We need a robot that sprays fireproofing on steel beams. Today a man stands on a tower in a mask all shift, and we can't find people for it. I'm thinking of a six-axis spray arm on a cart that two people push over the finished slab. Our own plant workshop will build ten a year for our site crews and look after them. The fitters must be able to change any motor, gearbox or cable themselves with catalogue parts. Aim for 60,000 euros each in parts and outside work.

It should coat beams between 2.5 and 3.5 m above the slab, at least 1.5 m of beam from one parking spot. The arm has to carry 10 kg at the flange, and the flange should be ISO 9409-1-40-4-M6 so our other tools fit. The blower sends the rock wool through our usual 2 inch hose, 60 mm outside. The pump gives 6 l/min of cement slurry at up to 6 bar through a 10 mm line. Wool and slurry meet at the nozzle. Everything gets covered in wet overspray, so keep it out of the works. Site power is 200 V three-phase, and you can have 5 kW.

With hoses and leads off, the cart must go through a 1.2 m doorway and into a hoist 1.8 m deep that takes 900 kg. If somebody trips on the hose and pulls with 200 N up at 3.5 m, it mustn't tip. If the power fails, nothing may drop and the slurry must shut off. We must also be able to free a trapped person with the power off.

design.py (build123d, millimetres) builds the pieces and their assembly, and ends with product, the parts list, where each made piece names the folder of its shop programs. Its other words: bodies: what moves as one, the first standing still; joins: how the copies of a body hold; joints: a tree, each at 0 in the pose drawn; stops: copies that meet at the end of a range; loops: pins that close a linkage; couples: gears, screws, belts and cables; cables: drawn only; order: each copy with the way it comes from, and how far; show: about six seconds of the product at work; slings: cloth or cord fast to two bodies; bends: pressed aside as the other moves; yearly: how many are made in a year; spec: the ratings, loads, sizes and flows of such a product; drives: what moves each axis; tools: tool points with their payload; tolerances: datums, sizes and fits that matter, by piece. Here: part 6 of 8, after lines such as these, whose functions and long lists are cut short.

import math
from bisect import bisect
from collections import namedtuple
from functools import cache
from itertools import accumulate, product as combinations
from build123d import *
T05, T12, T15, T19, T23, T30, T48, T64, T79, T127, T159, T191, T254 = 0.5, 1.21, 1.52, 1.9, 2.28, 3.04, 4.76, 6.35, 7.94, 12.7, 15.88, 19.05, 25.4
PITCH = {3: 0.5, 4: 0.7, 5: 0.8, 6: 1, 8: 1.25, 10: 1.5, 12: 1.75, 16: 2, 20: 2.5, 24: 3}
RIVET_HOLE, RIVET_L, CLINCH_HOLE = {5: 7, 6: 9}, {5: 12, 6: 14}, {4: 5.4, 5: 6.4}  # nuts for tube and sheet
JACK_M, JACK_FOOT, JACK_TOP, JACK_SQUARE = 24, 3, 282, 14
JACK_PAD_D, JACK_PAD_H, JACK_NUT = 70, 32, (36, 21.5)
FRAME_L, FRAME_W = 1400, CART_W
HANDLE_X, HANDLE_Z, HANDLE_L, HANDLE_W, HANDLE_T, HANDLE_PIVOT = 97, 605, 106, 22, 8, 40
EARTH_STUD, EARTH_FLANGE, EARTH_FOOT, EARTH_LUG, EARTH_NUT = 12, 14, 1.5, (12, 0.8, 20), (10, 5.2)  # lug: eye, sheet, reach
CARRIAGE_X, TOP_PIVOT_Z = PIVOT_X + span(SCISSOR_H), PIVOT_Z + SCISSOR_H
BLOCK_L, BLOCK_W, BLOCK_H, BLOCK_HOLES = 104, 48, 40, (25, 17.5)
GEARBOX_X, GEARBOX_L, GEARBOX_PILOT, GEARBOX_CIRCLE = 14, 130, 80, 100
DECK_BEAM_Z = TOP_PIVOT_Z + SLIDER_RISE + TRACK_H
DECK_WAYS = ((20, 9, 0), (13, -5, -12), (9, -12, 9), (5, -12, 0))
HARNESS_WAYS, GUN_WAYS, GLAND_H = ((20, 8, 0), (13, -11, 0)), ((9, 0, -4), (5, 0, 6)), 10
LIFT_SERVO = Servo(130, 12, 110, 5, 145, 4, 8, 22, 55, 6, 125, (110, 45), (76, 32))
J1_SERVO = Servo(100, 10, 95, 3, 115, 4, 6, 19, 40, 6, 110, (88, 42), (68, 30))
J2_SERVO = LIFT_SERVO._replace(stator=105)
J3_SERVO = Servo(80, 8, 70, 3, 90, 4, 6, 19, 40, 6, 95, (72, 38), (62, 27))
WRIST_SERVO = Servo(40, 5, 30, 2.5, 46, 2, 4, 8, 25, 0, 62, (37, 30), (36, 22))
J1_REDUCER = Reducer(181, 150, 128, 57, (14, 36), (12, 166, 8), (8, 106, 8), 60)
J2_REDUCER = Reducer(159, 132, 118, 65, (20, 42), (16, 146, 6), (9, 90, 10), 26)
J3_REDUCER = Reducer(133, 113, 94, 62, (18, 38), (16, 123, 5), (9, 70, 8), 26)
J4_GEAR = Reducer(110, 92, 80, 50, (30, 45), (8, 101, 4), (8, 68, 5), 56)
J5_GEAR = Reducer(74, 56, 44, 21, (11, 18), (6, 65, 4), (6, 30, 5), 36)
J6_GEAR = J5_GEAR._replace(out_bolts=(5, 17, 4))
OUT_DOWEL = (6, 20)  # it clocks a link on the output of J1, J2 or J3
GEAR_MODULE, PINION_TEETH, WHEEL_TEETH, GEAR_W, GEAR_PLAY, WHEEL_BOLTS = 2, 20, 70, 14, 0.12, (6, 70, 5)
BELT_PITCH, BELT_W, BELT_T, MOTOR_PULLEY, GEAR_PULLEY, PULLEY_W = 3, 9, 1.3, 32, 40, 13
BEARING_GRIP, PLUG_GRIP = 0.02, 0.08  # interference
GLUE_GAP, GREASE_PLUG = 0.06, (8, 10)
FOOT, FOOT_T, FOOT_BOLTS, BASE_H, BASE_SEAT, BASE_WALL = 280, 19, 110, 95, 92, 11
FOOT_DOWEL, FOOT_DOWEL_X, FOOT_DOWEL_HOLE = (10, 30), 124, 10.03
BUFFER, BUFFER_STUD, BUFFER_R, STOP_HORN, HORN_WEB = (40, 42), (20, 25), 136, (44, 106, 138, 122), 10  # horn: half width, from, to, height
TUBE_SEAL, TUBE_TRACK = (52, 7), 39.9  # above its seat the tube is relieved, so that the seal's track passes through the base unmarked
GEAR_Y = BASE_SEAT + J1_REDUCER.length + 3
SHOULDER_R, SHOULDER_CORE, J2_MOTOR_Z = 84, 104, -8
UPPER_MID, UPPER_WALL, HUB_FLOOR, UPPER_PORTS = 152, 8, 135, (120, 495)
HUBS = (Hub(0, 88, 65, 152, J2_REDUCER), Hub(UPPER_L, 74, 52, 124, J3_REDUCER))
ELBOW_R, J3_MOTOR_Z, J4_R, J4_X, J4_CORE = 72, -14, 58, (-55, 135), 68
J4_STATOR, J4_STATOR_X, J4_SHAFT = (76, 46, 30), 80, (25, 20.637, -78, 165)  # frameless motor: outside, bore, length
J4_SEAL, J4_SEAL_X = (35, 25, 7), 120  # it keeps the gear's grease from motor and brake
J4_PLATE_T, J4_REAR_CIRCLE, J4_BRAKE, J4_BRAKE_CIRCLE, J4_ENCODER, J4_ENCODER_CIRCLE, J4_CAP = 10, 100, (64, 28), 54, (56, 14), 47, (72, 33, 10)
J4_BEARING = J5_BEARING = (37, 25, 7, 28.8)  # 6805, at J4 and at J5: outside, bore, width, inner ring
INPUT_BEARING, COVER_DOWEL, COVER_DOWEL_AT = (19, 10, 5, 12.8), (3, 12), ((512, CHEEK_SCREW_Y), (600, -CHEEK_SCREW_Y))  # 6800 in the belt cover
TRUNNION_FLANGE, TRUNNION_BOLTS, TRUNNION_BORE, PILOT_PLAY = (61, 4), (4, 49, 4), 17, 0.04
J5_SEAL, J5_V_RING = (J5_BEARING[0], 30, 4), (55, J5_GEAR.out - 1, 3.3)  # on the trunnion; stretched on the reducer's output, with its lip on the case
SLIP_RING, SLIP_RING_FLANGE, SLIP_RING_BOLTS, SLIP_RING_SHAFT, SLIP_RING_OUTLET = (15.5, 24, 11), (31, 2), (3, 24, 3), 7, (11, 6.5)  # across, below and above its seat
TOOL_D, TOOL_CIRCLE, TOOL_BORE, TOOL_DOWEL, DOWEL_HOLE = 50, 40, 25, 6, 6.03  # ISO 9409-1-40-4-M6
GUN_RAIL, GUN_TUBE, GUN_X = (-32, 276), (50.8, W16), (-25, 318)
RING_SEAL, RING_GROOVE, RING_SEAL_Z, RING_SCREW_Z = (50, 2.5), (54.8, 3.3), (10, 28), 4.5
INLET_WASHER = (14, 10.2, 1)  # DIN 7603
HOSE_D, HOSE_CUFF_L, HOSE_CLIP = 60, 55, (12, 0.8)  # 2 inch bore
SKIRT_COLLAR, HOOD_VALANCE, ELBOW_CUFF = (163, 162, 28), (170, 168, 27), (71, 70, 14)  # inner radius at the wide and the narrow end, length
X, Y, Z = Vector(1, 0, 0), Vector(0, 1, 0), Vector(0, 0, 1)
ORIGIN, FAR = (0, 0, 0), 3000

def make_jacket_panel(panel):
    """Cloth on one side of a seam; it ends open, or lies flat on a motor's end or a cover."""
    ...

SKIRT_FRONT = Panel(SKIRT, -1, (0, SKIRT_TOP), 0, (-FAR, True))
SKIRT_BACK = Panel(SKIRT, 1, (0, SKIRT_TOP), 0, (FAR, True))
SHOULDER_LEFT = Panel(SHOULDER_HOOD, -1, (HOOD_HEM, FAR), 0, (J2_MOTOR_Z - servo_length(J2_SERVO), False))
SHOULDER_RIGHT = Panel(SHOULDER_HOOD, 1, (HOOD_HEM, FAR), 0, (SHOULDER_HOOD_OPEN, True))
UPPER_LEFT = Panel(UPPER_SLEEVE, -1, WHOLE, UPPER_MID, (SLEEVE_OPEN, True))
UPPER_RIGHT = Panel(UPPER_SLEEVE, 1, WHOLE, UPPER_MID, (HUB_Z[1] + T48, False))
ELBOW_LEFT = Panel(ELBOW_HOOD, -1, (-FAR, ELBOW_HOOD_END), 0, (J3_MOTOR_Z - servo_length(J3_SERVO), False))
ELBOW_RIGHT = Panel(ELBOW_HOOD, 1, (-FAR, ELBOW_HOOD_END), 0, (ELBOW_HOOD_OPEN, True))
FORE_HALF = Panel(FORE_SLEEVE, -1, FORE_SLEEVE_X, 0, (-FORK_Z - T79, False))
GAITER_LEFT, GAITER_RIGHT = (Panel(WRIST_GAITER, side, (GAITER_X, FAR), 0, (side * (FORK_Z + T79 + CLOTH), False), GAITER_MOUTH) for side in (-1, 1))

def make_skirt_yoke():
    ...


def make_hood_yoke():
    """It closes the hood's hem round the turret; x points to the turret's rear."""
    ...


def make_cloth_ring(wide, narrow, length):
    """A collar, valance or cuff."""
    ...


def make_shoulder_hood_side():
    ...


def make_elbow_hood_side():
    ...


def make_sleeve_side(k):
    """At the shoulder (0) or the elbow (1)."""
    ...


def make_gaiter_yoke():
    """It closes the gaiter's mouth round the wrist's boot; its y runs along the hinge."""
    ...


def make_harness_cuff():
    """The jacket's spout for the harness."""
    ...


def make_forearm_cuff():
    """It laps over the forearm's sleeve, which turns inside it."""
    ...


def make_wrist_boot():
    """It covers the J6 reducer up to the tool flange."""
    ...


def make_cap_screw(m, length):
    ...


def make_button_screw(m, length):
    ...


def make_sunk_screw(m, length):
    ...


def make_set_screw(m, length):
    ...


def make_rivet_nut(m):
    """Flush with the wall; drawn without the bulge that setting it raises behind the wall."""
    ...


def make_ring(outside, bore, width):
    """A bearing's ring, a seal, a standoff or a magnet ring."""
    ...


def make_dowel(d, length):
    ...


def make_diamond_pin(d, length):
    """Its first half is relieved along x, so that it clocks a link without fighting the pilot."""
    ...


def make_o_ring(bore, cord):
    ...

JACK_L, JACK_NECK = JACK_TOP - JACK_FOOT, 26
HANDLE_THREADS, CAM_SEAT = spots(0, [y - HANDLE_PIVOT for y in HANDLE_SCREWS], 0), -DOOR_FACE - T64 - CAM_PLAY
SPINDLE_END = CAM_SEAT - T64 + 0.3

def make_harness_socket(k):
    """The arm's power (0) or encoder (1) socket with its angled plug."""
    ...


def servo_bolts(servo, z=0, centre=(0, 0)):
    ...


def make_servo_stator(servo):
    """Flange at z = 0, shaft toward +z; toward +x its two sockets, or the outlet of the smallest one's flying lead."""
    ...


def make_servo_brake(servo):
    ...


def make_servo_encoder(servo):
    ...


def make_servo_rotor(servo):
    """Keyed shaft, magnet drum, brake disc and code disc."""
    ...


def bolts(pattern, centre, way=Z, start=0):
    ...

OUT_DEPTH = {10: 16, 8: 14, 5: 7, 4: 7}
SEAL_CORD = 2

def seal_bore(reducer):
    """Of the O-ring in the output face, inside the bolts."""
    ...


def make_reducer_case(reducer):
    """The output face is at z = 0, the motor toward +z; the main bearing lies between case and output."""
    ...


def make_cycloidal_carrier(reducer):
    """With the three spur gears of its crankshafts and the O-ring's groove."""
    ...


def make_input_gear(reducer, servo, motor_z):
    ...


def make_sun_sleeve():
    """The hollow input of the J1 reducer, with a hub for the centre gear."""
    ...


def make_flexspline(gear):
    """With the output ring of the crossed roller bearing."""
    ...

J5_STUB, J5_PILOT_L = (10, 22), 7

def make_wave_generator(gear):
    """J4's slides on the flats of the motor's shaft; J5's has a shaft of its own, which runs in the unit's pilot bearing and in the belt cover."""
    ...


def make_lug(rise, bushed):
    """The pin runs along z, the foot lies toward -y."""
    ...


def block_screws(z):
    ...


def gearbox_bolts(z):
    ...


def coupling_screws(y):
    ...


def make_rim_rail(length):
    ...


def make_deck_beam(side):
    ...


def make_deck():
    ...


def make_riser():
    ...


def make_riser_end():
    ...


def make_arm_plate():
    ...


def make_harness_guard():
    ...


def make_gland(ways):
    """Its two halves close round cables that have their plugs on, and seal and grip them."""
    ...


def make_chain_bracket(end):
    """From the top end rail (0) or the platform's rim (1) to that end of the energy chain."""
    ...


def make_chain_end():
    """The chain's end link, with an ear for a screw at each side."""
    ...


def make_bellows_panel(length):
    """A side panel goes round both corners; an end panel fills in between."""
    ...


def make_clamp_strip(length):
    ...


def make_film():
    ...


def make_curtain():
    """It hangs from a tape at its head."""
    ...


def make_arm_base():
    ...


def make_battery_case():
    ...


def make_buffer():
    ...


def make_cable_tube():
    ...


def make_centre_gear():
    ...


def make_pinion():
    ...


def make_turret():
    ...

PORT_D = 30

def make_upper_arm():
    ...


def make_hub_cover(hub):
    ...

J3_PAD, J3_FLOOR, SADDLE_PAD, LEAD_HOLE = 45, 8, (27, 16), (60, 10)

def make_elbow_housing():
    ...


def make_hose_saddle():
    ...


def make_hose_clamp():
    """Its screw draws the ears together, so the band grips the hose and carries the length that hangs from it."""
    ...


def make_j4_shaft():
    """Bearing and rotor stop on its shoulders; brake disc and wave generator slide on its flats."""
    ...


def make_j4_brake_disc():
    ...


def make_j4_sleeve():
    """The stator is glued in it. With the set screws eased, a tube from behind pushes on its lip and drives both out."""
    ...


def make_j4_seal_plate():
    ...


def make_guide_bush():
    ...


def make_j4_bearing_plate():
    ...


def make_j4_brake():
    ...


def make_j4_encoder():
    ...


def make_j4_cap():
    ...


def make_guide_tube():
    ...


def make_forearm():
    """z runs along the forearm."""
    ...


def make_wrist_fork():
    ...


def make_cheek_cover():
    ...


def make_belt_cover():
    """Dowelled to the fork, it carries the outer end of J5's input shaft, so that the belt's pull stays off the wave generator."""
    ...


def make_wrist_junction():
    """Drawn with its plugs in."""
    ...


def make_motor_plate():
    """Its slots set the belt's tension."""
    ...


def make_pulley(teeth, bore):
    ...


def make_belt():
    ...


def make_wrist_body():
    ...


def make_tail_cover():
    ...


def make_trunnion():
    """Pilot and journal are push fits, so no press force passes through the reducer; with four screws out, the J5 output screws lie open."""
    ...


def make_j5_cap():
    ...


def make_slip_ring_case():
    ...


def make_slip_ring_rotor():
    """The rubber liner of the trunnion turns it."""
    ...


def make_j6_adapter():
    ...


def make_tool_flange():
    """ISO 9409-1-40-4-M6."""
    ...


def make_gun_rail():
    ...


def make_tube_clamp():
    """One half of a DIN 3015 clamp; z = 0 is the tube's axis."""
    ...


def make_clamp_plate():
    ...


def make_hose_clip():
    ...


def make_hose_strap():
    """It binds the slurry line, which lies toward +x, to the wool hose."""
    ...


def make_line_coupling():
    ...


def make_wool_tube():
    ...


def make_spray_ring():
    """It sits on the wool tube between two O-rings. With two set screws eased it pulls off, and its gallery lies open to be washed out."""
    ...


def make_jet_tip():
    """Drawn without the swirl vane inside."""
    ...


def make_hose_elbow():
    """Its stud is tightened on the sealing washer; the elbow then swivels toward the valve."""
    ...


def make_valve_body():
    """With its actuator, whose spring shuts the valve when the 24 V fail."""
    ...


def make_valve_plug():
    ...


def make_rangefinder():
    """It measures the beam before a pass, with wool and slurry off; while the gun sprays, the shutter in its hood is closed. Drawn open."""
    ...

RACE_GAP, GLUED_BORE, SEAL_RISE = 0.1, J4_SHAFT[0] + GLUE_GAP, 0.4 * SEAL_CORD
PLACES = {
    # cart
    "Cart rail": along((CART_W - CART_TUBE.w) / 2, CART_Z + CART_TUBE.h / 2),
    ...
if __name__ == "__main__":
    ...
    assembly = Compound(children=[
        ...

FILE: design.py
        *[place * make_rim_rail(FRAME_L) for place in PLACES["Rim rail"]],  # Rim rail
        *[place * make_rim_rail(FRAME_W) for place in PLACES["Rim end rail"]],  # Rim end rail
        *[place * make_rivet_nut(5) for place in PLACES["Rim rivet nut"]],  # Rim rivet nut
        *[place * make_deck_beam(-1) for place in PLACES["Front deck beam"]],  # Front deck beam
        *[place * make_deck_beam(1) for place in PLACES["Rear deck beam"]],  # Rear deck beam
        *[place * make_lug(DECK_BEAM_Z - TOP_PIVOT_Z, True) for place in PLACES["Deck lug"]],  # Deck lug
        *[place * make_deck() for place in PLACES["Deck"]],  # Deck
        *[place * make_riser() for place in PLACES["Riser"]],  # Riser
        *[place * make_riser_end() for place in PLACES["Riser end"]],  # Riser end
        *[place * make_arm_plate() for place in PLACES["Arm plate"]],  # Arm plate
        *[place * make_harness_guard() for place in PLACES["Harness guard"]],  # Harness guard
        *[place * make_gland(DECK_WAYS) for place in PLACES["Deck gland"]],  # Deck gland
        *[place * make_gland(HARNESS_WAYS) for place in PLACES["Harness gland"]],  # Harness gland
        *[place * make_gland(GUN_WAYS) for place in PLACES["Gun cable gland"]],  # Gun cable gland
        *[place * make_chain_bracket(0) for place in PLACES["Lower chain bracket"]],  # Lower chain bracket
        *[place * make_chain_bracket(1) for place in PLACES["Upper chain bracket"]],  # Upper chain bracket
        *[place * make_chain_end() for place in PLACES["Chain end"]],  # Chain end
        *[place * make_cap_screw(5, 10) for place in PLACES["Chain screw"]],  # Chain screw
        *[place * make_dowel(*FOOT_DOWEL) for place in PLACES["Foot dowel"]],  # Foot dowel
        *[place * make_cap_screw(6, 12) for place in PLACES["Riser screw, thread lock"]],  # Riser screw, thread lock
        *[place * make_bellows_panel(FRAME_L) for place in PLACES["Bellows side"]],  # Bellows side
        *[place * make_bellows_panel(FRAME_W) for place in PLACES["Bellows end"]],  # Bellows end
        *[place * make_clamp_strip(FRAME_L) for place in PLACES["Side strip"]],  # Side strip
        *[place * make_clamp_strip(FRAME_W) for place in PLACES["End strip"]],  # End strip
        *[place * make_button_screw(5, 16) for place in PLACES["Lower strip screw"]],  # Lower strip screw
        *[place * make_button_screw(5, 16) for place in PLACES["Upper strip screw"]],  # Upper strip screw
        *[place * make_film() for place in PLACES["Masking film"]],  # Masking film
        *[place * make_curtain() for place in PLACES["Recess curtain"]],  # Recess curtain
        *[place * make_arm_base() for place in PLACES["Arm base"]],  # Arm base
        *[place * make_cap_screw(16, 35) for place in PLACES["Foot bolt"]],  # Foot bolt
        *[place * make_harness_socket(0) for place in PLACES["Harness socket"]],  # Harness socket
        *[place * make_harness_socket(1) for place in PLACES["Encoder socket"]],  # Encoder socket
        *[place * make_battery_case() for place in PLACES["Battery case"]],  # Battery case
        *[place * make_cap_screw(4, 12) for place in PLACES["Base screw"]],  # Base screw
        *[place * make_cable_tube() for place in PLACES["Cable tube"]],  # Cable tube
        *[place * make_buffer() for place in PLACES["J1 buffer"]],  # J1 buffer
        *[place * make_ring(TUBE_SEAL[0], TUBE_TRACK, TUBE_SEAL[1]) for place in PLACES["Tube seal"]],  # Tube seal
        *[place * make_cycloidal_carrier(J1_REDUCER) for place in PLACES["J1 carrier"]],  # J1 carrier
        *[place * make_reducer_case(J1_REDUCER) for place in PLACES["J1 case"]],  # J1 case
        *[place * make_sun_sleeve() for place in PLACES["J1 sun sleeve"]],  # J1 sun sleeve
        *[place * make_o_ring(seal_bore(J1_REDUCER), SEAL_CORD) for place in PLACES["J1 O-ring"]],  # J1 O-ring
        *[place * make_cap_screw(8, 30) for place in PLACES["J1 output screw"]],  # J1 output screw
        *[place * make_diamond_pin(*OUT_DOWEL) for place in PLACES["Output dowel"]],  # Output dowel
        *[place * make_cap_screw(8, 35) for place in PLACES["J1 case screw"]],  # J1 case screw
        *[place * make_centre_gear() for place in PLACES["Centre gear"]],  # Centre gear
        *[place * make_cap_screw(5, 16) for place in PLACES["Centre gear screw"]],  # Centre gear screw
        *[place * make_pinion() for place in PLACES["Pinion"]],  # Pinion
        *[place * make_set_screw(5, 6) for place in PLACES["Pinion screw"]],  # Pinion screw
        *[place * make_turret() for place in PLACES["Turret"]],  # Turret
        *[place * make_set_screw(*GREASE_PLUG) for place in PLACES["Grease plug, thread seal"]],  # Grease plug, thread seal
        *[place * make_servo_stator(J1_SERVO) for place in PLACES["J1 stator"]],  # J1 stator
        *[place * make_servo_brake(J1_SERVO) for place in PLACES["J1 brake"]],  # J1 brake
        *[place * make_servo_encoder(J1_SERVO) for place in PLACES["J1 encoder"]],  # J1 encoder
        *[place * make_servo_rotor(J1_SERVO) for place in PLACES["J1 rotor"]],  # J1 rotor
        *[place * make_cap_screw(6, 20) for place in PLACES["J1 motor screw"]],  # J1 motor screw
        *[place * make_cycloidal_carrier(J2_REDUCER) for place in PLACES["J2 carrier"]],  # J2 carrier
        *[place * make_reducer_case(J2_REDUCER) for place in PLACES["J2 case"]],  # J2 case
        *[place * make_input_gear(J2_REDUCER, J2_SERVO, J2_MOTOR_Z) for place in PLACES["J2 input gear"]],  # J2 input gear
        *[place * make_o_ring(seal_bore(J2_REDUCER), SEAL_CORD) for place in PLACES["J2 O-ring"]],  # J2 O-ring
        *[place * make_cap_screw(10, 30) for place in PLACES["J2 output screw"]],  # J2 output screw
        *[place * make_cap_screw(6, 35) for place in PLACES["J2 case screw"]],  # J2 case screw
        *[place * make_servo_stator(J2_SERVO) for place in PLACES["J2 stator"]],  # J2 stator
        *[place * make_servo_brake(J2_SERVO) for place in PLACES["J2 brake"]],  # J2 brake
        *[place * make_servo_encoder(J2_SERVO) for place in PLACES["J2 encoder"]],  # J2 encoder
        *[place * make_servo_rotor(J2_SERVO) for place in PLACES["J2 rotor"]],  # J2 rotor
        *[place * make_cap_screw(8, 25) for place in PLACES["J2 motor screw"]],  # J2 motor screw
        *[place * make_upper_arm() for place in PLACES["Upper arm"]],  # Upper arm
        *[place * make_ring(PORT_D, PORT_D - 4, UPPER_WALL + 2) for place in PLACES["Port liner"]],  # Port liner
        *[place * make_hub_cover(HUBS[0]) for place in PLACES["Shoulder cover"]],  # Shoulder cover
        *[place * make_hub_cover(HUBS[1]) for place in PLACES["Elbow cover"]],  # Elbow cover
        *[place * make_sunk_screw(4, 12) for place in PLACES["Hub cover screw"]],  # Hub cover screw
        *[place * make_cycloidal_carrier(J3_REDUCER) for place in PLACES["J3 carrier"]],  # J3 carrier
        *[place * make_reducer_case(J3_REDUCER) for place in PLACES["J3 case"]],  # J3 case
        *[place * make_input_gear(J3_REDUCER, J3_SERVO, J3_MOTOR_Z) for place in PLACES["J3 input gear"]],  # J3 input gear
        *[place * make_o_ring(seal_bore(J3_REDUCER), SEAL_CORD) for place in PLACES["J3 O-ring"]],  # J3 O-ring
        *[place * make_cap_screw(8, 30) for place in PLACES["J3 output screw"]],  # J3 output screw
        *[place * make_cap_screw(5, 30) for place in PLACES["J3 case screw"]],  # J3 case screw
        *[place * make_servo_stator(J3_SERVO) for place in PLACES["J3 stator"]],  # J3 stator
        *[place * make_servo_brake(J3_SERVO) for place in PLACES["J3 brake"]],  # J3 brake
        *[place * make_servo_encoder(J3_SERVO) for place in PLACES["J3 encoder"]],  # J3 encoder
        *[place * make_servo_rotor(J3_SERVO) for place in PLACES["J3 rotor"]],  # J3 rotor
        *[place * make_cap_screw(6, 20) for place in PLACES["J3 motor screw"]],  # J3 motor screw
        *[place * make_elbow_housing() for place in PLACES["Elbow housing"]],  # Elbow housing
        *[place * make_hose_saddle() for place in PLACES["Hose saddle"]],  # Hose saddle
        *[place * make_cap_screw(6, 16) for place in PLACES["Saddle screw, thread lock"]],  # Saddle screw, thread lock
        *[place * make_hose_clamp() for place in PLACES["Hose clamp"]],  # Hose clamp
        *[place * make_cap_screw(5, 10) for place in PLACES["Hose clamp screw"]],  # Hose clamp screw
        *[place * make_ring(*J4_STATOR) for place in PLACES["J4 stator"]],  # J4 stator
        *[place * make_j4_sleeve() for place in PLACES["J4 sleeve"]],  # J4 sleeve
        *[place * make_set_screw(5, 16) for place in PLACES["J4 sleeve screw"]],  # J4 sleeve screw
        *[place * make_ring(J4_STATOR[1] - 1, GLUED_BORE, J4_STATOR[2]) for place in PLACES["J4 rotor"]],  # J4 rotor
        *[place * make_j4_shaft() for place in PLACES["J4 shaft"]],  # J4 shaft
        *[place * make_j4_seal_plate() for place in PLACES["J4 seal plate"]],  # J4 seal plate
        *[place * make_ring(*J4_SEAL) for place in PLACES["J4 seal"]],  # J4 seal
        *[place * make_j4_bearing_plate() for place in PLACES["J4 bearing plate"]],  # J4 bearing plate
        *[place * make_ring(J4_BEARING[0], J4_BEARING[3] + RACE_GAP, J4_BEARING[2]) for place in PLACES["J4 bearing outer"]],  # J4 bearing outer
        *[place * make_ring(J4_BEARING[3], *J4_BEARING[1:3]) for place in PLACES["J4 bearing inner"]],  # J4 bearing inner
        *[place * make_j4_brake() for place in PLACES["J4 brake"]],  # J4 brake
        *[place * make_j4_brake_disc() for place in PLACES["J4 brake disc"]],  # J4 brake disc
        *[place * make_cap_screw(4, 35) for place in PLACES["J4 brake screw"]],  # J4 brake screw
        *[place * make_j4_encoder() for place in PLACES["J4 encoder"]],  # J4 encoder
        *[place * make_ring(38, GLUED_BORE, 6) for place in PLACES["J4 code ring"]],  # J4 code ring
        *[place * make_cap_screw(3, 20) for place in PLACES["J4 encoder screw"]],  # J4 encoder screw
        *[place * make_j4_cap() for place in PLACES["J4 cap"]],  # J4 cap
        *[place * make_guide_tube() for place in PLACES["Guide tube"]],  # Guide tube
        *[place * make_guide_bush() for place in PLACES["Guide bush"]],  # Guide bush
        *[place * make_ring(LEAD_HOLE[1], LEAD_HOLE[1] - 3, J4_CAP[2]) for place in PLACES["Lead liner"]],  # Lead liner
        *[place * make_cap_screw(5, 25) for place in PLACES["J4 cap screw"]],  # J4 cap screw
        *[place * make_reducer_case(J4_GEAR) for place in PLACES["J4 circular spline"]],  # J4 circular spline
        *[place * make_flexspline(J4_GEAR) for place in PLACES["J4 flexspline"]],  # J4 flexspline
        *[place * make_wave_generator(J4_GEAR) for place in PLACES["J4 wave generator"]],  # J4 wave generator
        *[place * make_cap_screw(4, 25) for place in PLACES["J4 case screw"]],  # J4 case screw
        *[place * make_cap_screw(5, 16) for place in PLACES["J4 output screw"]],  # J4 output screw
        *[place * make_forearm() for place in PLACES["Forearm"]],  # Forearm
        *[place * make_wrist_fork() for place in PLACES["Wrist fork"]],  # Wrist fork
        *[place * make_cap_screw(6, 20) for place in PLACES["Fork screw"]],  # Fork screw
        *[place * make_cheek_cover() for place in PLACES["Cheek cover"]],  # Cheek cover
        *[place * make_sunk_screw(3, 10) for place in PLACES["Cheek screw"]],  # Cheek screw
        *[place * make_belt_cover() for place in PLACES["Belt cover"]],  # Belt cover
        *[place * make_sunk_screw(3, 14) for place in PLACES["Belt cover screw"]],  # Belt cover screw
        *[place * make_dowel(*COVER_DOWEL) for place in PLACES["Cover dowel"]],  # Cover dowel
        *[place * make_ring(INPUT_BEARING[0], INPUT_BEARING[3] + RACE_GAP, INPUT_BEARING[2]) for place in PLACES["Input bearing outer"]],  # Input bearing outer
        *[place * make_ring(INPUT_BEARING[3], *INPUT_BEARING[1:3]) for place in PLACES["Input bearing inner"]],  # Input bearing inner
        *[place * make_wrist_junction() for place in PLACES["Wrist junction"]],  # Wrist junction
        *[place * make_cap_screw(3, 8) for place in PLACES["Junction screw"]],  # Junction screw
        *[place * make_motor_plate() for place in PLACES["Motor plate"]],  # Motor plate
        *[place * make_cap_screw(4, 12) for place in PLACES["Motor plate screw, thread lock"]],  # Motor plate screw, thread lock
        *[place * make_servo_stator(WRIST_SERVO) for place in PLACES["Wrist stator"]],  # Wrist stator
        *[place * make_servo_brake(WRIST_SERVO) for place in PLACES["Wrist brake"]],  # Wrist brake
        *[place * make_servo_encoder(WRIST_SERVO) for place in PLACES["Wrist encoder"]],  # Wrist encoder
        *[place * make_servo_rotor(WRIST_SERVO) for place in PLACES["Wrist rotor"]],  # Wrist rotor
        *[place * make_cap_screw(4, 10) for place in PLACES["J5 motor screw"]],  # J5 motor screw
        *[place * make_pulley(MOTOR_PULLEY, WRIST_SERVO.shaft) for place in PLACES["Motor pulley"]],  # Motor pulley
        *[place * make_pulley(GEAR_PULLEY, J5_STUB[0]) for place in PLACES["Gear pulley"]],  # Gear pulley
        *[place * make_belt() for place in PLACES["Belt"]],  # Belt
        *[place * make_reducer_case(J5_GEAR) for place in PLACES["J5 circular spline"]],  # J5 circular spline
        *[place * make_flexspline(J5_GEAR) for place in PLACES["J5 flexspline"]],  # J5 flexspline
        *[place * make_wave_generator(J5_GEAR) for place in PLACES["J5 wave generator"]],  # J5 wave generator
        *[place * make_cap_screw(4, 16) for place in PLACES["J5 case screw"]],  # J5 case screw
        *[place * make_cap_screw(5, 12) for place in PLACES["J5 output screw"]],  # J5 output screw
        *[place * make_ring(J5_BEARING[0], J5_BEARING[3] + RACE_GAP, J5_BEARING[2]) for place in PLACES["J5 bearing outer"]],  # J5 bearing outer
        *[place * make_ring(J5_BEARING[3], *J5_BEARING[1:3]) for place in PLACES["J5 bearing inner"]],  # J5 bearing inner
        *[place * make_j5_cap() for place in PLACES["J5 cap"]],  # J5 cap
        *[place * make_cap_screw(3, 12) for place in PLACES["J5 cap screw"]],  # J5 cap screw
        *[place * make_ring(J5_SEAL[0] - BEARING_GRIP, *J5_SEAL[1:]) for place in PLACES["J5 seal"]],  # J5 seal
        *[place * make_ring(*J5_V_RING) for place in PLACES["J5 V-ring"]],  # J5 V-ring
        *[place * make_slip_ring_case() for place in PLACES["Slip ring case"]],  # Slip ring case
        *[place * make_slip_ring_rotor() for place in PLACES["Slip ring rotor"]],  # Slip ring rotor
        *[place * make_cap_screw(3, 6) for place in PLACES["Slip ring screw"]],  # Slip ring screw
        *[place * make_wrist_body() for place in PLACES["Wrist body"]],  # Wrist body
        *[place * make_trunnion() for place in PLACES["Trunnion"]],  # Trunnion
        *[place * make_sunk_screw(4, 10) for place in PLACES["Trunnion screw, thread lock"]],  # Trunnion screw, thread lock
        *[place * make_tail_cover() for place in PLACES["Tail cover"]],  # Tail cover
        *[place * make_ring(TRUNNION_BORE, SLIP_RING_SHAFT - 0.2, 4) for place in PLACES["Trunnion liner"]],  # Trunnion liner
        *[place * make_sunk_screw(3, 10) for place in PLACES["Tail screw"]],  # Tail screw
        *[place * make_j6_adapter() for place in PLACES["J6 adapter"]],  # J6 adapter
        *[place * make_cap_screw(4, 12) for place in PLACES["J6 motor screw"]],  # J6 motor screw
        *[place * make_reducer_case(J6_GEAR) for place in PLACES["J6 circular spline"]],  # J6 circular spline
        *[place * make_flexspline(J6_GEAR) for place in PLACES["J6 flexspline"]],  # J6 flexspline
        *[place * make_wave_generator(J6_GEAR) for place in PLACES["J6 wave generator"]],  # J6 wave generator
        *[place * make_cap_screw(4, 30) for place in PLACES["J6 case screw"]],  # J6 case screw
        *[place * make_tool_flange() for place in PLACES["Tool flange"]],  # Tool flange
        *[place * make_cap_screw(4, 12) for place in PLACES["J6 output screw"]],  # J6 output screw
        *[place * make_dowel(TOOL_DOWEL, 16) for place in PLACES["Tool dowel"]],  # Tool dowel
        *[place * make_gun_rail() for place in PLACES["Gun rail"]],  # Gun rail
        *[place * make_cap_screw(6, 14) for place in PLACES["Tool screw"]],  # Tool screw
        *[place * make_tube_clamp() for place in PLACES["Tube clamp"]],  # Tube clamp
        *[place * make_clamp_plate() for place in PLACES["Clamp plate"]],  # Clamp plate
        *[place * make_cap_screw(6, 80) for place in PLACES["Clamp screw"]],  # Clamp screw
        *[place * make_wool_tube() for place in PLACES["Wool tube"]],  # Wool tube
        *[place * make_spray_ring() for place in PLACES["Spray ring"]],  # Spray ring
        *[place * make_o_ring(*RING_SEAL) for place in PLACES["Ring seal"]],  # Ring seal
        *[place * make_set_screw(5, 16) for place in PLACES["Ring screw"]],  # Ring screw
        *[place * make_jet_tip() for place in PLACES["Jet tip, thread seal"]],  # Jet tip, thread seal
        *[place * make_ring(HOSE_D, GUN_TUBE[0], HOSE_CUFF_L) for place in PLACES["Hose end"]],  # Hose end
        *[place * make_hose_clip() for place in PLACES["Hose clip"]],  # Hose clip
        *[place * make_hose_strap() for place in PLACES["Hose strap"]],  # Hose strap
        *[place * make_line_coupling() for place in PLACES["Line coupling"]],  # Line coupling
        *[place * make_hose_elbow() for place in PLACES["Hose elbow"]],  # Hose elbow
        *[place * make_ring(*INLET_WASHER) for place in PLACES["Inlet washer"]],  # Inlet washer
        *[place * make_valve_body() for place in PLACES["Valve body"]],  # Valve body
        *[place * make_valve_plug() for place in PLACES["Valve plug"]],  # Valve plug
        *[place * make_rangefinder() for place in PLACES["Rangefinder"]],  # Rangefinder
        *[place * make_cap_screw(4, 30) for place in PLACES["Rangefinder screw"]],  # Rangefinder screw
        *[place * make_jacket_panel(SKIRT_FRONT) for place in PLACES["Skirt front"]],  # Skirt front
        *[place * make_jacket_panel(SKIRT_BACK) for place in PLACES["Skirt back"]],  # Skirt back
        *[place * make_skirt_yoke() for place in PLACES["Skirt yoke"]],  # Skirt yoke
        *[place * make_cloth_ring(*SKIRT_COLLAR) for place in PLACES["Skirt collar"]],  # Skirt collar
        *[place * make_jacket_panel(SHOULDER_LEFT) for place in PLACES["Shoulder hood left"]],  # Shoulder hood left
        *[place * make_jacket_panel(SHOULDER_RIGHT) for place in PLACES["Shoulder hood right"]],  # Shoulder hood right
        *[place * make_shoulder_hood_side() for place in PLACES["Shoulder hood side"]],  # Shoulder hood side
        *[place * make_hood_yoke() for place in PLACES["Hood yoke"]],  # Hood yoke
        *[place * make_cloth_ring(*HOOD_VALANCE) for place in PLACES["Hood valance"]],  # Hood valance
        *[place * make_jacket_panel(UPPER_LEFT) for place in PLACES["Upper sleeve left"]],  # Upper sleeve left
        *[place * make_jacket_panel(UPPER_RIGHT) for place in PLACES["Upper sleeve right"]],  # Upper sleeve right
        *[place * make_sleeve_side(0) for place in PLACES["Sleeve shoulder side"]],  # Sleeve shoulder side
        *[place * make_sleeve_side(1) for place in PLACES["Sleeve elbow side"]],  # Sleeve elbow side

        *[place * make_jacket_panel(ELBOW_LEFT) for place in PLACES["Elbow hood left"]],  # Elbow hood left
        *[place * make_jacket_panel(ELBOW_RIGHT) for place in PLACES["Elbow hood right"]],  # Elbow hood right
        *[place * make_elbow_hood_side() for place in PLACES["Elbow hood side"]],  # Elbow hood side
        *[place * make_cloth_ring(*ELBOW_CUFF) for place in PLACES["Elbow cuff"]],  # Elbow cuff
        *[place * make_jacket_panel(FORE_HALF) for place in PLACES["Forearm sleeve"]],  # Forearm sleeve
        *[place * make_forearm_cuff() for place in PLACES["Forearm cuff"]],  # Forearm cuff
        *[place * make_jacket_panel(GAITER_LEFT) for place in PLACES["Wrist gaiter left"]],  # Wrist gaiter left
        *[place * make_jacket_panel(GAITER_RIGHT) for place in PLACES["Wrist gaiter right"]],  # Wrist gaiter right
        *[place * make_gaiter_yoke() for place in PLACES["Gaiter yoke"]],  # Gaiter yoke
        *[place * make_wrist_boot() for place in PLACES["Wrist boot"]],  # Wrist boot
        *[place * make_harness_cuff() for place in PLACES["Harness cuff"]],  # Harness cuff
    ])

# ================================================================ materials, finishes and bought units
STEEL, S355, SHEET, GALVANISED = "mild steel S235", "structural steel S355", "steel DC01", "galvanised steel DX51D"
C45, ALLOY, STAINLESS, IRON = "steel C45", "alloy steel 42CrMo4", "stainless steel 304", "ductile iron"
A356, BAR_6061, PLATE_5052, FABRIC, ACETAL = "aluminium A356", "aluminium 6061-T6", "aluminium 5052-H32", "fabric", "acetal (POM)"
BLUE, RED, BLACK, SLATE, SILVER, WHITE = "#2468c4 paint", "#d2402a paint", "#1b1c20 paint", "#2b303a paint", "#b4bcc4 paint", "#ecebe6 paint"
ZINC, GREY, DARK, YELLOW, RUBBER = "zinc steel", "#8d979e paint", "#2a2c30 plastic", "#d9a335 plastic", "black rubber"
MOTOR, ENCODER, TARPAULIN, CLOTH_WHITE = "#232427 paint", "#b3261e plastic", "#1d1e22 fabric", "#efeee9 fabric"
HOSE_GREEN = "#6f9e3e plastic"

SWIVEL_CASTOR, FIXED_CASTOR = (f"{kind} castor, twin urethane wheels 165, 600 kg" for kind in ("swivel", "fixed"))
HINGE, HANDLE = "weld-on lift-off hinge 12 x 80", "quarter-turn lever handle 106 with key lock, square 8"
GLAND = "split cable gland for a hole of 50, IP65, with seals for cables of"
SLURRY_VALVE = "ball valve 1/4 inch with foot and compression ends 10, stainless, 16 bar, with 24 V 6 W spring-return actuator 2 N m, shut without power"
BALL_SCREW, THRUST_UNIT = "ball screw 40 x 10 with flanged nut DIN 69051 and safety nut, C 52 kN", "flanged thrust bearing unit 30 with lock nut, C 65 kN"
LIFT_GEARBOX = "planetary gearbox size 115, 10:1, 120 N m"
LIFT_MOTOR_NAME, J1_MOTOR_NAME, J2_MOTOR_NAME, J3_MOTOR_NAME, WRIST_MOTOR_NAME = (
    f"AC servo motor 200 V {rating} with 24 V brake and absolute encoder"
    for rating in ("1.5 kW 7.2 N m 2000 rpm", "1 kW 3.2 N m 3000 rpm", "1.3 kW 4.1 N m 3000 rpm", "750 W 2.4 N m 3000 rpm", "100 W 0.32 N m 3000 rpm, flying lead,"))
LIFT_MOTOR_NAME += ", safety-rated"
J1_UNIT, J2_UNIT, J3_UNIT = "hollow cycloidal reducer 36.57:1, 265 N m", "cycloidal reducer 141:1, 412 N m", "cycloidal reducer 121:1, 245 N m"
J4_UNIT, J5_UNIT, J6_UNIT = ("hollow strain wave reducer size 25, 80:1, with input bearing", "strain wave reducer size 17, 80:1, with input shaft and pilot bearing",
                             "strain wave reducer size 17, 50:1")
J4_MOTOR_NAME, J4_BRAKE_NAME = "frameless servo motor 76 x 30, 200 V 200 W 0.64 N m", "spring-applied brake 24 V 7 W 1.3 N m, hollow"
J4_ENCODER_NAME = "hollow absolute encoder 5 V, 20 bit, multi-turn with battery backup"
SLIP_RING_NAME = "capsule slip ring 15.5 for a servo motor, 12 gold ways 240 V 3 A, screened encoder ways, with keyed plugs"


def threads(m, points, way, depth, male=False):
    """Threads that start in a face that looks that way."""
    return [{"male": male, "d": m, "pitch": PITCH.get(m, 1), "from": list(Vector(p)), "to": list(Vector(p) - way * depth)} for p in points]


def rivet_nut_threads(m):
    return threads(m, [(0, 0, m + 1 - RIVET_L[m])], Z, m + 1)


def output_threads(reducer):
    return threads(reducer.out_bolts[2], bolts(reducer.out_bolts, ORIGIN), -Z, OUT_DEPTH[reducer.out_bolts[2]])


PIECES = {
    # cart
    "Cart rail": {"folder": "cart_rail", "material": STEEL, "finish": RED},
    "Cart end rail": {"folder": "cart_end_rail", "material": STEEL, "finish": RED},
    "Cross rail": {"folder": "cross_rail", "material": STEEL, "finish": RED},
    "Castor pad": {"folder": "castor_pad", "material": STEEL, "finish": RED},
    "Pointer": {"folder": "pointer", "material": STEEL, "finish": RED},
    "Pointer screw": {"bought": "ISO7380 M4x12"},
    "Floor sheet": {"folder": "floor_sheet", "material": SHEET, "finish": BLACK},
    "Outrigger sleeve": {"folder": "outrigger_sleeve", "material": STEEL, "finish": BLACK},
    "Sleeve cap": {"folder": "sleeve_cap", "material": STEEL, "finish": RED},
    "Stop bar": {"folder": "stop_bar", "material": STEEL, "finish": BLACK},
    "Guide bolt": {"bought": "ISO4017 M10x16"},
    "Guide nut": {"bought": "ISO4032 M10"},
    "Outrigger arm": {"folder": "outrigger_arm", "material": STEEL, "finish": BLACK},
    "Outrigger head": {"folder": "outrigger_head", "material": STEEL, "finish": BLACK},
    "Jack plate": {"folder": "jack_plate", "material": STEEL, "finish": BLACK, "threads": threads(JACK_M, [(0, 0, T254)], Z, T254)},
    "Jack screw": {"folder": "jack_screw", "material": C45, "finish": ZINC, "threads": threads(JACK_M, [ORIGIN], -Z, JACK_L - JACK_NECK, True)},
    "Jack pad": {"folder": "jack_pad", "material": C45, "finish": ZINC, "threads": threads(JACK_M, [ORIGIN], -Z, JACK_PAD_H)},
    "Jack lock nut": {"bought": "ISO4032 M24"},
    "Ring pin": {"bought": "ball-lock pin with ring 10 x 100", "finish": ZINC, "grams": 90},
    "Swivel plate": {"bought": SWIVEL_CASTOR, "finish": ZINC, "grams": 1300},
    "Swivel fork": {"bought": SWIVEL_CASTOR, "finish": ZINC, "grams": 2100},
    "Swivel wheel": {"bought": SWIVEL_CASTOR, "finish": GREY, "grams": 3200},
    "Swivel tyre": {"bought": SWIVEL_CASTOR, "finish": YELLOW, "grams": 250, "material": "TPU"},
    "Fixed fork": {"bought": FIXED_CASTOR, "finish": ZINC, "grams": 2400},
    "Fixed wheel": {"bought": FIXED_CASTOR, "finish": GREY, "grams": 3200},
    "Fixed tyre": {"bought": FIXED_CASTOR, "finish": YELLOW, "grams": 250, "material": "TPU"},
    "Castor bolt": {"bought": "ISO4017 M12x20"},
    # load frame
    "Post": {"folder": "post", "material": STEEL, "finish": BLACK},
    "Top rail": {"folder": "top_rail", "material": STEEL, "finish": BLACK},
    "Top end rail": {"folder": "top_end_rail", "material": STEEL, "finish": BLACK},
    "Sill": {"folder": "sill", "material": STEEL, "finish": BLACK},
    "End sill": {"folder": "end_sill", "material": STEEL, "finish": BLACK},
    "Bearer": {"folder": "bearer", "material": STEEL, "finish": BLACK},
    "Lift beam": {"folder": "lift_beam", "material": STEEL, "finish": BLACK},
    "Door jamb": {"folder": "door_jamb", "material": STEEL, "finish": BLACK},
    "Frame rivet nut": {"bought": "knurled flush rivet nut M5, 7 x 12", "finish": ZINC, "grams": 2, "threads": rivet_nut_threads(5)},
    "Large rivet nut": {"bought": "knurled flush rivet nut M6, 9 x 14", "finish": ZINC, "grams": 4, "threads": rivet_nut_threads(6)},
    # cabinet
    "Corner skin": {"folder": "corner_skin", "material": SHEET, "finish": BLUE},
    "End top": {"folder": "end_top", "material": SHEET, "finish": BLUE},
    "Operator panel": {"folder": "operator_panel", "material": SHEET, "finish": BLUE},
    "Connector panel": {"folder": "connector_panel", "material": SHEET, "finish": BLUE},
    "Push bar": {"folder": "push_bar", "material": STEEL, "finish": BLACK},
    "Door surround": {"folder": "door_surround", "material": SHEET, "finish": BLUE},
    "Door post": {"folder": "door_post", "material": STEEL, "finish": BLACK},
    "Back panel": {"folder": "back_panel", "material": SHEET, "finish": BLUE},
    "Breather": {"bought": "outlet filter 323 with louvred grille and G3 mat, IP54", "finish": DARK, "grams": 600},
    "Breather screw": {"bought": "ISO7380 M4x10"},
    "Breather nut": {"bought": "CLINCH M4"},
    "Left door": {"folder": "left_door", "material": SHEET, "finish": BLUE},
    "Right door": {"folder": "right_door", "material": SHEET, "finish": BLUE},
    "Door seal": {"bought": "self-adhesive hollow bulb seal 10 x 16, soft EPDM sponge", "finish": RUBBER, "grams": 70, "material": "foam"},
    "Corner kick plate": {"folder": "corner_kick_plate", "material": SHEET, "finish": BLACK},
    "Recess kick plate": {"folder": "recess_kick_plate", "material": SHEET, "finish": BLACK},
    "Recess header": {"folder": "recess_header", "material": SHEET, "finish": BLUE},
    "Front kick plate": {"folder": "front_kick_plate", "material": SHEET, "finish": BLACK},
    "Back kick plate": {"folder": "back_kick_plate", "material": SHEET, "finish": BLACK},
    "Door kick plate": {"folder": "door_kick_plate", "material": SHEET, "finish": BLACK},
    "Corner screw": {"bought": "ISO7380 M5x16"},
    "End screw": {"bought": "ISO7380 M5x8"},
    "End nut": {"bought": "CLINCH M5"},
    "Recess screw": {"bought": "ISO7380 M5x16"},
    "Side screw": {"bought": "ISO7380 M5x16"},
    "Hinge pin half": {"bought": f"{HINGE}, half with the pin and leaf", "finish": BLUE, "grams": 60, "material": STEEL},
    "Hinge socket half": {"bought": f"{HINGE}, half with the socket", "finish": BLUE, "grams": 28, "material": STEEL},
    "Handle plate": {"bought": HANDLE, "finish": "chrome", "grams": 120, "threads": threads(5, HANDLE_THREADS, -Z, HANDLE_T)},
    "Handle lever": {"bought": HANDLE, "finish": "chrome", "grams": 160, "threads": threads(6, [(0, 0, SPINDLE_END)], -Z, 11)},
    "Latch cam": {"folder": "latch_cam", "material": STEEL, "finish": ZINC},
    "Cam washer": {"bought": "ISO7089 M6"},
    "Cam screw, thread lock": {"bought": "ISO7380 M6x10"},
    "Handle screw": {"bought": "ISO7380 M5x8"},
    "Door nut": {"bought": "CLINCH M5"},
    "Door screw, thread lock": {"bought": "ISO7380 M5x8"},
    "Mains inlet": {"bought": "flanged inlet with plug, 3P+E 200 V 30 A, IP67", "finish": DARK, "grams": 380},
    "Isolator": {"bought": "lockable isolator 3P 200 V 32 A", "finish": "#c0281e plastic", "grams": 230},
    "Signal socket": {"bought": "circular socket with keyed plug, 12 poles 5 A, IP67", "finish": ZINC, "grams": 95},
    "Stop button": {"bought": "emergency stop button 22, two NC contacts 24 V", "finish": "#c0281e plastic", "grams": 70, "threads": threads(22, [ORIGIN], Z, 14, True)},
    "Button nut": {"bought": "fixing ring M22 x 1", "finish": DARK, "grams": 3, "threads": threads(22, [ORIGIN], -Z, 5)},
    "Filter fan": {"bought": "filter fan 120, 24 V 5 W", "finish": DARK, "grams": 330},
    "Touch panel": {"bought": "touch panel 7 inch, 24 V 10 W", "finish": DARK, "grams": 800},
    "Device screw": {"bought": "ISO7380 M4x10"},
    "Device nut": {"bought": "CLINCH M4"},
    # electrics
    "Mounting plate": {"folder": "mounting_plate", "material": GALVANISED, "finish": ZINC},
    "Mounting screw, thread lock": {"bought": "ISO4762 M6x16"},
    "Switchboard roof": {"folder": "switchboard_roof", "material": GALVANISED, "finish": ZINC},
    "Roof screw": {"bought": "ISO7380 M5x10"},
    "Plate nut": {"bought": "CLINCH M4"},
    "Mains filter": {"bought": "mains filter 3 x 200 V 30 A", "finish": "aluminium", "grams": 1100},
    "Power module": {"bought": "rectifier and braking module 3 x 200 V to 300 V DC 25 A", "finish": DARK, "grams": 2400},
    "Arm drive": {"bought": "two-axis servo drive 300 V DC, 2 x 11 A, 28 A peak, with STO", "finish": DARK, "grams": 2300},
    "Lift drive": {"bought": "servo drive 300 V DC 12 A, 33 A peak, with STO and safely limited speed", "finish": DARK, "grams": 2100},
    "Controller": {"bought": "seven-axis motion controller with I/O, 24 V 40 W", "finish": GREY, "grams": 1600},
    "Harness block": {"bought": "plug-in terminal module, 37 poles 400 V 20 A and 37 screened signal poles", "finish": GREY, "grams": 320},
    "Module screw": {"bought": "ISO4762 M4x8"},
    "DIN rail": {"bought": "top-hat rail EN 60715 35 x 7.5 x 410", "finish": ZINC, "grams": 130},
    "DIN rail screw": {"bought": "ISO7380 M4x6"},
    "Breaker": {"bought": "earth-leakage circuit breaker 3P 30 A 30 mA", "finish": GREY, "grams": 480},
    "Control breaker": {"bought": "miniature circuit breaker 2P 6 A", "finish": GREY, "grams": 230},
    "Contactor": {"bought": "contactor 3P 32 A, coil 24 V", "finish": DARK, "grams": 420},
    "Safety relay": {"bought": "safety relay 24 V 6 A, five two-channel inputs, instant and 0.5 s delayed outputs", "finish": YELLOW, "grams": 360},
    "Supply": {"bought": "power supply 200 V to 24 V 10 A", "finish": "aluminium", "grams": 620},
    "Terminals": {"bought": "terminal blocks 10 x 4 mm2, earth and fused 24 V", "finish": GREY, "grams": 140},
    "Standoff": {"bought": "STANDOFF M3x12"},
    "Brake board": {"folder": "brake_board", "material": "FR4", "finish": "#1c6b3a plastic"},
    "Board screw": {"bought": "ISO4762 M3x8"},
    "Earth stud": {"bought": "earthing weld stud M6 x 12, flange 14", "finish": "copper", "grams": 3, "material": STEEL,
        "threads": threads(6, [(0, 0, EARTH_STUD)], Z, EARTH_STUD - EARTH_FOOT, True)},
    "Earth lug": {"bought": "ring terminal M6, 4 mm2", "finish": "copper", "grams": 2},
    "Earth nut": {"bought": "ISO4032 M6"},
    # lifter
    "Base lug": {"folder": "base_lug", "material": S355, "finish": BLACK},
    "Drive beam": {"folder": "drive_beam", "material": STEEL, "finish": BLACK},
    "Drive plate": {"folder": "drive_plate", "material": S355, "finish": BLACK},
    "Drive shim": {"folder": "drive_shim", "material": SHEET, "finish": ZINC},
    "Drive foot": {"folder": "drive_foot", "material": S355, "finish": BLACK},
    "Drive washer": {"bought": "ISO7089 M12"},
    "Drive bolt": {"bought": "ISO4017 M12x35"},
    "Drive dowel": {"bought": "ISO2338 12x30"},
    "Thrust upright": {"folder": "thrust_upright", "material": S355, "finish": BLACK},
    "Gearbox upright": {"folder": "gearbox_upright", "material": S355, "finish": BLACK},
    "Gusset": {"folder": "gusset", "material": S355, "finish": BLACK},
    "Rail bed": {"folder": "rail_bed", "material": STEEL, "finish": "steel"},
    "Profile rail": {"bought": "profile rail size 25 x 320", "finish": "steel", "grams": 1020},
    "Rail screw": {"bought": "ISO4762 M6x35"},
    "Rail block": {"bought": "linear guide block size 25, long, C 33 kN", "finish": "steel", "grams": 690, "threads": threads(6, block_screws(BLOCK_H), Z, 12)},
    "Stop block": {"folder": "stop_block", "material": STEEL, "finish": BLACK},
    "Prop socket": {"folder": "prop_socket", "material": STEEL, "finish": BLACK},
    "Prop funnel": {"folder": "prop_funnel", "material": STEEL, "finish": BLACK},
    "Prop clip": {"bought": "nylon pipe clip 38", "finish": DARK, "grams": 14, "material": "PA6"},
    "Prop clip screw": {"bought": "ISO4762 M6x12"},
    "Service prop": {"folder": "service_prop", "material": STEEL, "finish": "#d9a335 paint"},
    "Limit switch": {"bought": "inductive limit switch 24 V, 5 mm", "finish": YELLOW, "grams": 45},
    "Switch screw": {"bought": "ISO4762 M4x20"},
    "Carriage plate": {"folder": "carriage_plate", "material": S355, "finish": BLACK},
    "Carriage lug": {"folder": "carriage_lug", "material": S355, "finish": BLACK},
    "Nut block": {"folder": "nut_block", "material": S355, "finish": BLACK},
    "Carriage screw": {"bought": "ISO4762 M6x25"},
    "Ball screw": {"bought": BALL_SCREW, "finish": "steel", "grams": 5100},
    "Ball nut": {"bought": BALL_SCREW, "finish": "steel", "grams": 1900},
    "Ball nut screw": {"bought": "ISO4762 M8x35"},
    "Thrust housing": {"bought": THRUST_UNIT, "finish": "blackened steel", "grams": 2200},
    "Thrust rings": {"bought": THRUST_UNIT, "finish": "steel", "grams": 900},
    "Thrust screw": {"bought": "ISO4762 M10x40"},
    "End block": {"folder": "end_block", "material": S355, "finish": ZINC},
    "End shim": {"folder": "end_shim", "material": SHEET, "finish": ZINC},
    "End block washer": {"bought": "ISO7089 M6"},
    "End bearing outer": {"bought": "BEARING 6205"},
    "End bearing inner": {"bought": "BEARING 6205"},
    "End block screw": {"bought": "ISO4762 M6x30"},
    "Coupling": {"bought": "fail-safe clamping jaw coupling 65 x 80, bores 25 with keyways 8, 160 N m", "finish": "aluminium", "grams": 650, "threads": threads(8, coupling_screws(-1), Y, 18)},
    "Coupling screw": {"bought": "ISO4762 M8x25"},
    "Shaft key": {"bought": "parallel key DIN 6885 A 8 x 7 x 28", "finish": "steel", "grams": 11},
    "Gearbox case": {"bought": LIFT_GEARBOX, "finish": "blackened steel", "grams": 5200,
        "threads": threads(10, gearbox_bolts(0), Z, 18) + threads(8, servo_bolts(LIFT_SERVO, -GEARBOX_L), -Z, 16)},
    "Gearbox output": {"bought": LIFT_GEARBOX, "finish": "steel", "grams": 1500},
    "Gearbox input": {"bought": LIFT_GEARBOX, "finish": "steel", "grams": 300},
    "Gearbox screw": {"bought": "ISO4762 M10x30"},
    "Lift stator": {"bought": LIFT_MOTOR_NAME, "finish": MOTOR, "grams": 4700},
    "Lift brake": {"bought": LIFT_MOTOR_NAME, "finish": MOTOR, "grams": 1500},
    "Lift encoder": {"bought": LIFT_MOTOR_NAME, "finish": ENCODER, "grams": 200},
    "Lift rotor": {"bought": LIFT_MOTOR_NAME, "finish": "steel", "grams": 2400},
    "Lift motor screw": {"bought": "ISO4762 M8x25"},
    "Scissor leg": {"folder": "scissor_leg", "material": S355, "finish": BLACK},
    "Inner cross tube": {"folder": "inner_cross_tube", "material": S355, "finish": BLACK},
    "Outer cross tube": {"folder": "outer_cross_tube", "material": S355, "finish": BLACK},
    "Bush boss": {"folder": "bush_boss", "material": S355, "finish": BLACK},
    "Pin boss": {"folder": "pin_boss", "material": S355, "finish": BLACK},
    "Bush": {"bought": "flanged POM-lined plain bush 25 x 28 x 31.5, with grease pockets and reaming allowance", "finish": "bronze", "grams": 34},
    "Pivot pin": {"folder": "pivot_pin", "material": ALLOY, "finish": "steel"},
    "Pivot shim": {"bought": "pack of shim rings DIN 988 25 x 35", "finish": "steel", "grams": 9},
    "Pin screw": {"bought": "ISO4762 M5x16"},
    "Slider lug": {"folder": "slider_lug", "material": S355, "finish": ZINC},
    "Slider screw": {"bought": "ISO4762 M6x80"},
    # platform, bellows, film
    "Rim rail": {"folder": "rim_rail", "material": STEEL, "finish": BLACK},
    "Rim end rail": {"folder": "rim_end_rail", "material": STEEL, "finish": BLACK},
    "Rim rivet nut": {"bought": "knurled flush rivet nut M5, 7 x 12", "finish": ZINC, "grams": 2, "threads": rivet_nut_threads(5)},
    "Front deck beam": {"folder": "front_deck_beam", "material": STEEL, "finish": BLACK},
    "Rear deck beam": {"folder": "rear_deck_beam", "material": STEEL, "finish": BLACK},
    "Deck lug": {"folder": "deck_lug", "material": S355, "finish": BLACK},
    "Deck": {"folder": "deck", "material": SHEET, "finish": BLACK},
    "Riser": {"folder": "riser", "material": STEEL, "finish": SLATE},
    "Riser end": {"folder": "riser_end", "material": STEEL, "finish": SLATE},
    "Arm plate": {"folder": "arm_plate", "material": STEEL, "finish": SILVER},
    "Harness guard": {"folder": "harness_guard", "material": STEEL, "finish": SILVER},
    "Deck gland": {"bought": f"{GLAND} 20, 13, 9 and 5", "finish": DARK, "grams": 35, "material": "TPE"},
    "Harness gland": {"bought": f"{GLAND} 20 and 13", "finish": DARK, "grams": 35, "material": "TPE"},
    "Gun cable gland": {"bought": f"{GLAND} 9 and 5", "finish": DARK, "grams": 35, "material": "TPE"},
    "Lower chain bracket": {"folder": "lower_chain_bracket", "material": STEEL, "finish": BLACK},
    "Upper chain bracket": {"folder": "upper_chain_bracket", "material": STEEL, "finish": BLACK},
    "Chain end": {"bought": "energy chain 60 x 26 inside, R125, 1340 long, with two end links", "finish": DARK, "grams": 60, "material": "PA6-GF30"},
    "Chain screw": {"bought": "ISO4762 M5x10"},
    "Foot dowel": {"bought": "ISO2338 10x30"},
    "Riser screw, thread lock": {"bought": "ISO4762 M6x12"},
    "Bellows side": {"folder": "bellows_side", "material": FABRIC, "finish": TARPAULIN},
    "Bellows end": {"folder": "bellows_end", "material": FABRIC, "finish": TARPAULIN},
    "Side strip": {"folder": "side_strip", "material": STEEL, "finish": BLACK},
    "End strip": {"folder": "end_strip", "material": STEEL, "finish": BLACK},
    "Lower strip screw": {"bought": "ISO7380 M5x16"},
    "Upper strip screw": {"bought": "ISO7380 M5x16"},
    "Masking film": {"bought": "polyethylene masking film with tape edge", "finish": "clear", "grams": 300, "material": "LDPE", "flexible": True},
    "Recess curtain": {"bought": "clear PVC curtain with self-adhesive head", "finish": "clear", "grams": 65, "material": "PVC", "flexible": True},
    # arm: base and J1
    "Arm base": {"folder": "arm_base", "material": IRON, "finish": WHITE},
    "Foot bolt": {"bought": "ISO4762 M16x35"},
    "Harness socket": {"bought": "circular socket MIL-DTL-5015 28-21 with keyed angled plug, 37 poles 500 V 13 A, IP67", "finish": ZINC, "grams": 340},
    "Encoder socket": {"bought": "miniature circular socket with keyed angled plug, 37 poles 3 A, screened, IP67", "finish": ZINC, "grams": 110},
    "Battery case": {"bought": "encoder backup battery 3.6 V in its case", "finish": DARK, "grams": 70},
    "Base screw": {"bought": "ISO4762 M4x12"},
    "Cable tube": {"folder": "cable_tube", "material": C45, "finish": "steel"},
    "J1 buffer": {"bought": "urethane stop buffer 40 x 42 on a steel core, stud M20 10.9", "finish": YELLOW, "grams": 290,
        "threads": threads(BUFFER_STUD[0], [ORIGIN], Z, BUFFER_STUD[1], True)},
    "Tube seal": {"bought": "shaft seal 40 x 52 x 7 NBR", "finish": RUBBER, "grams": 10, "material": "rubber NBR"},
    "J1 carrier": {"bought": J1_UNIT, "finish": "steel", "grams": 3700, "threads": output_threads(J1_REDUCER)},
    "J1 case": {"bought": J1_UNIT, "finish": "blackened steel", "grams": 3900},
    "J1 sun sleeve": {"bought": J1_UNIT, "finish": "steel", "grams": 900, "threads": threads(5, bolts(WHEEL_BOLTS, (0, 0, GEAR_Y - BASE_SEAT)), Z, 10)},
    "J1 O-ring": {"bought": "ORING 76x2"},
    "J1 output screw": {"bought": "ISO4762 M8x30"},
    "Output dowel": {"bought": "diamond locating pin 6 x 20, hardened", "finish": "steel", "grams": 4},
    "J1 case screw": {"bought": "ISO4762 M8x35"},
    "Centre gear": {"folder": "centre_gear", "material": ALLOY, "finish": "steel"},
    "Centre gear screw": {"bought": "ISO4762 M5x16"},
    "Pinion": {"folder": "pinion", "material": ALLOY, "finish": "steel"},
    "Pinion screw": {"bought": "ISO4026 M5x6"},
    "Turret": {"folder": "turret", "material": IRON, "finish": WHITE},
    "Grease plug, thread seal": {"bought": "ISO4026 M8x10"},
    "J1 stator": {"bought": J1_MOTOR_NAME, "finish": MOTOR, "grams": 2900},
    "J1 brake": {"bought": J1_MOTOR_NAME, "finish": MOTOR, "grams": 900},
    "J1 encoder": {"bought": J1_MOTOR_NAME, "finish": ENCODER, "grams": 170},
    "J1 rotor": {"bought": J1_MOTOR_NAME, "finish": "steel", "grams": 1500},
    "J1 motor screw": {"bought": "ISO4762 M6x20"},
    # J2
    "J2 carrier": {"bought": J2_UNIT, "finish": "steel", "grams": 3600, "threads": output_threads(J2_REDUCER)},
    "J2 case": {"bought": J2_UNIT, "finish": "blackened steel", "grams": 2300},
    "J2 input gear": {"bought": J2_UNIT, "finish": "steel", "grams": 400},
    "J2 O-ring": {"bought": "ORING 42x2"},
    "J2 output screw": {"bought": "ISO4762 M10x30"},
    "J2 case screw": {"bought": "ISO4762 M6x35"},
    "J2 stator": {"bought": J2_MOTOR_NAME, "finish": MOTOR, "grams": 4200},
    "J2 brake": {"bought": J2_MOTOR_NAME, "finish": MOTOR, "grams": 1500},
    "J2 encoder": {"bought": J2_MOTOR_NAME, "finish": ENCODER, "grams": 200},
    "J2 rotor": {"bought": J2_MOTOR_NAME, "finish": "steel", "grams": 2100},
    "J2 motor screw": {"bought": "ISO4762 M8x25"},
    "Upper arm": {"folder": "upper_arm", "material": A356, "finish": WHITE},
    "Port liner": {"bought": "nylon cable bush 30 x 26", "finish": DARK, "grams": 2, "material": "PA6"},
    "Shoulder cover": {"folder": "shoulder_cover", "material": PLATE_5052, "finish": WHITE},
    "Elbow cover": {"folder": "elbow_cover", "material": PLATE_5052, "finish": WHITE},
    "Hub cover screw": {"bought": "ISO10642 M4x12"},
    # J3
    "J3 carrier": {"bought": J3_UNIT, "finish": "steel", "grams": 2100, "threads": output_threads(J3_REDUCER)},
    "J3 case": {"bought": J3_UNIT, "finish": "blackened steel", "grams": 1500},
    "J3 input gear": {"bought": J3_UNIT, "finish": "steel", "grams": 350},
    "J3 O-ring": {"bought": "ORING 42x2"},
    "J3 output screw": {"bought": "ISO4762 M8x30"},
    "J3 case screw": {"bought": "ISO4762 M5x30"},
    "J3 stator": {"bought": J3_MOTOR_NAME, "finish": MOTOR, "grams": 1600},
    "J3 brake": {"bought": J3_MOTOR_NAME, "finish": MOTOR, "grams": 600},
    "J3 encoder": {"bought": J3_MOTOR_NAME, "finish": ENCODER, "grams": 120},
    "J3 rotor": {"bought": J3_MOTOR_NAME, "finish": "steel", "grams": 800},
    "J3 motor screw": {"bought": "ISO4762 M6x20"},
    "Elbow housing": {"folder": "elbow_housing", "material": A356, "finish": WHITE},
    "Hose saddle": {"folder": "hose_saddle", "material": STEEL, "finish": ZINC},
    "Saddle screw, thread lock": {"bought": "ISO4762 M6x16"},
    "Hose clamp": {"bought": "hose clamp 58 to 62 with foot and tightening screw", "finish": DARK, "grams": 90},
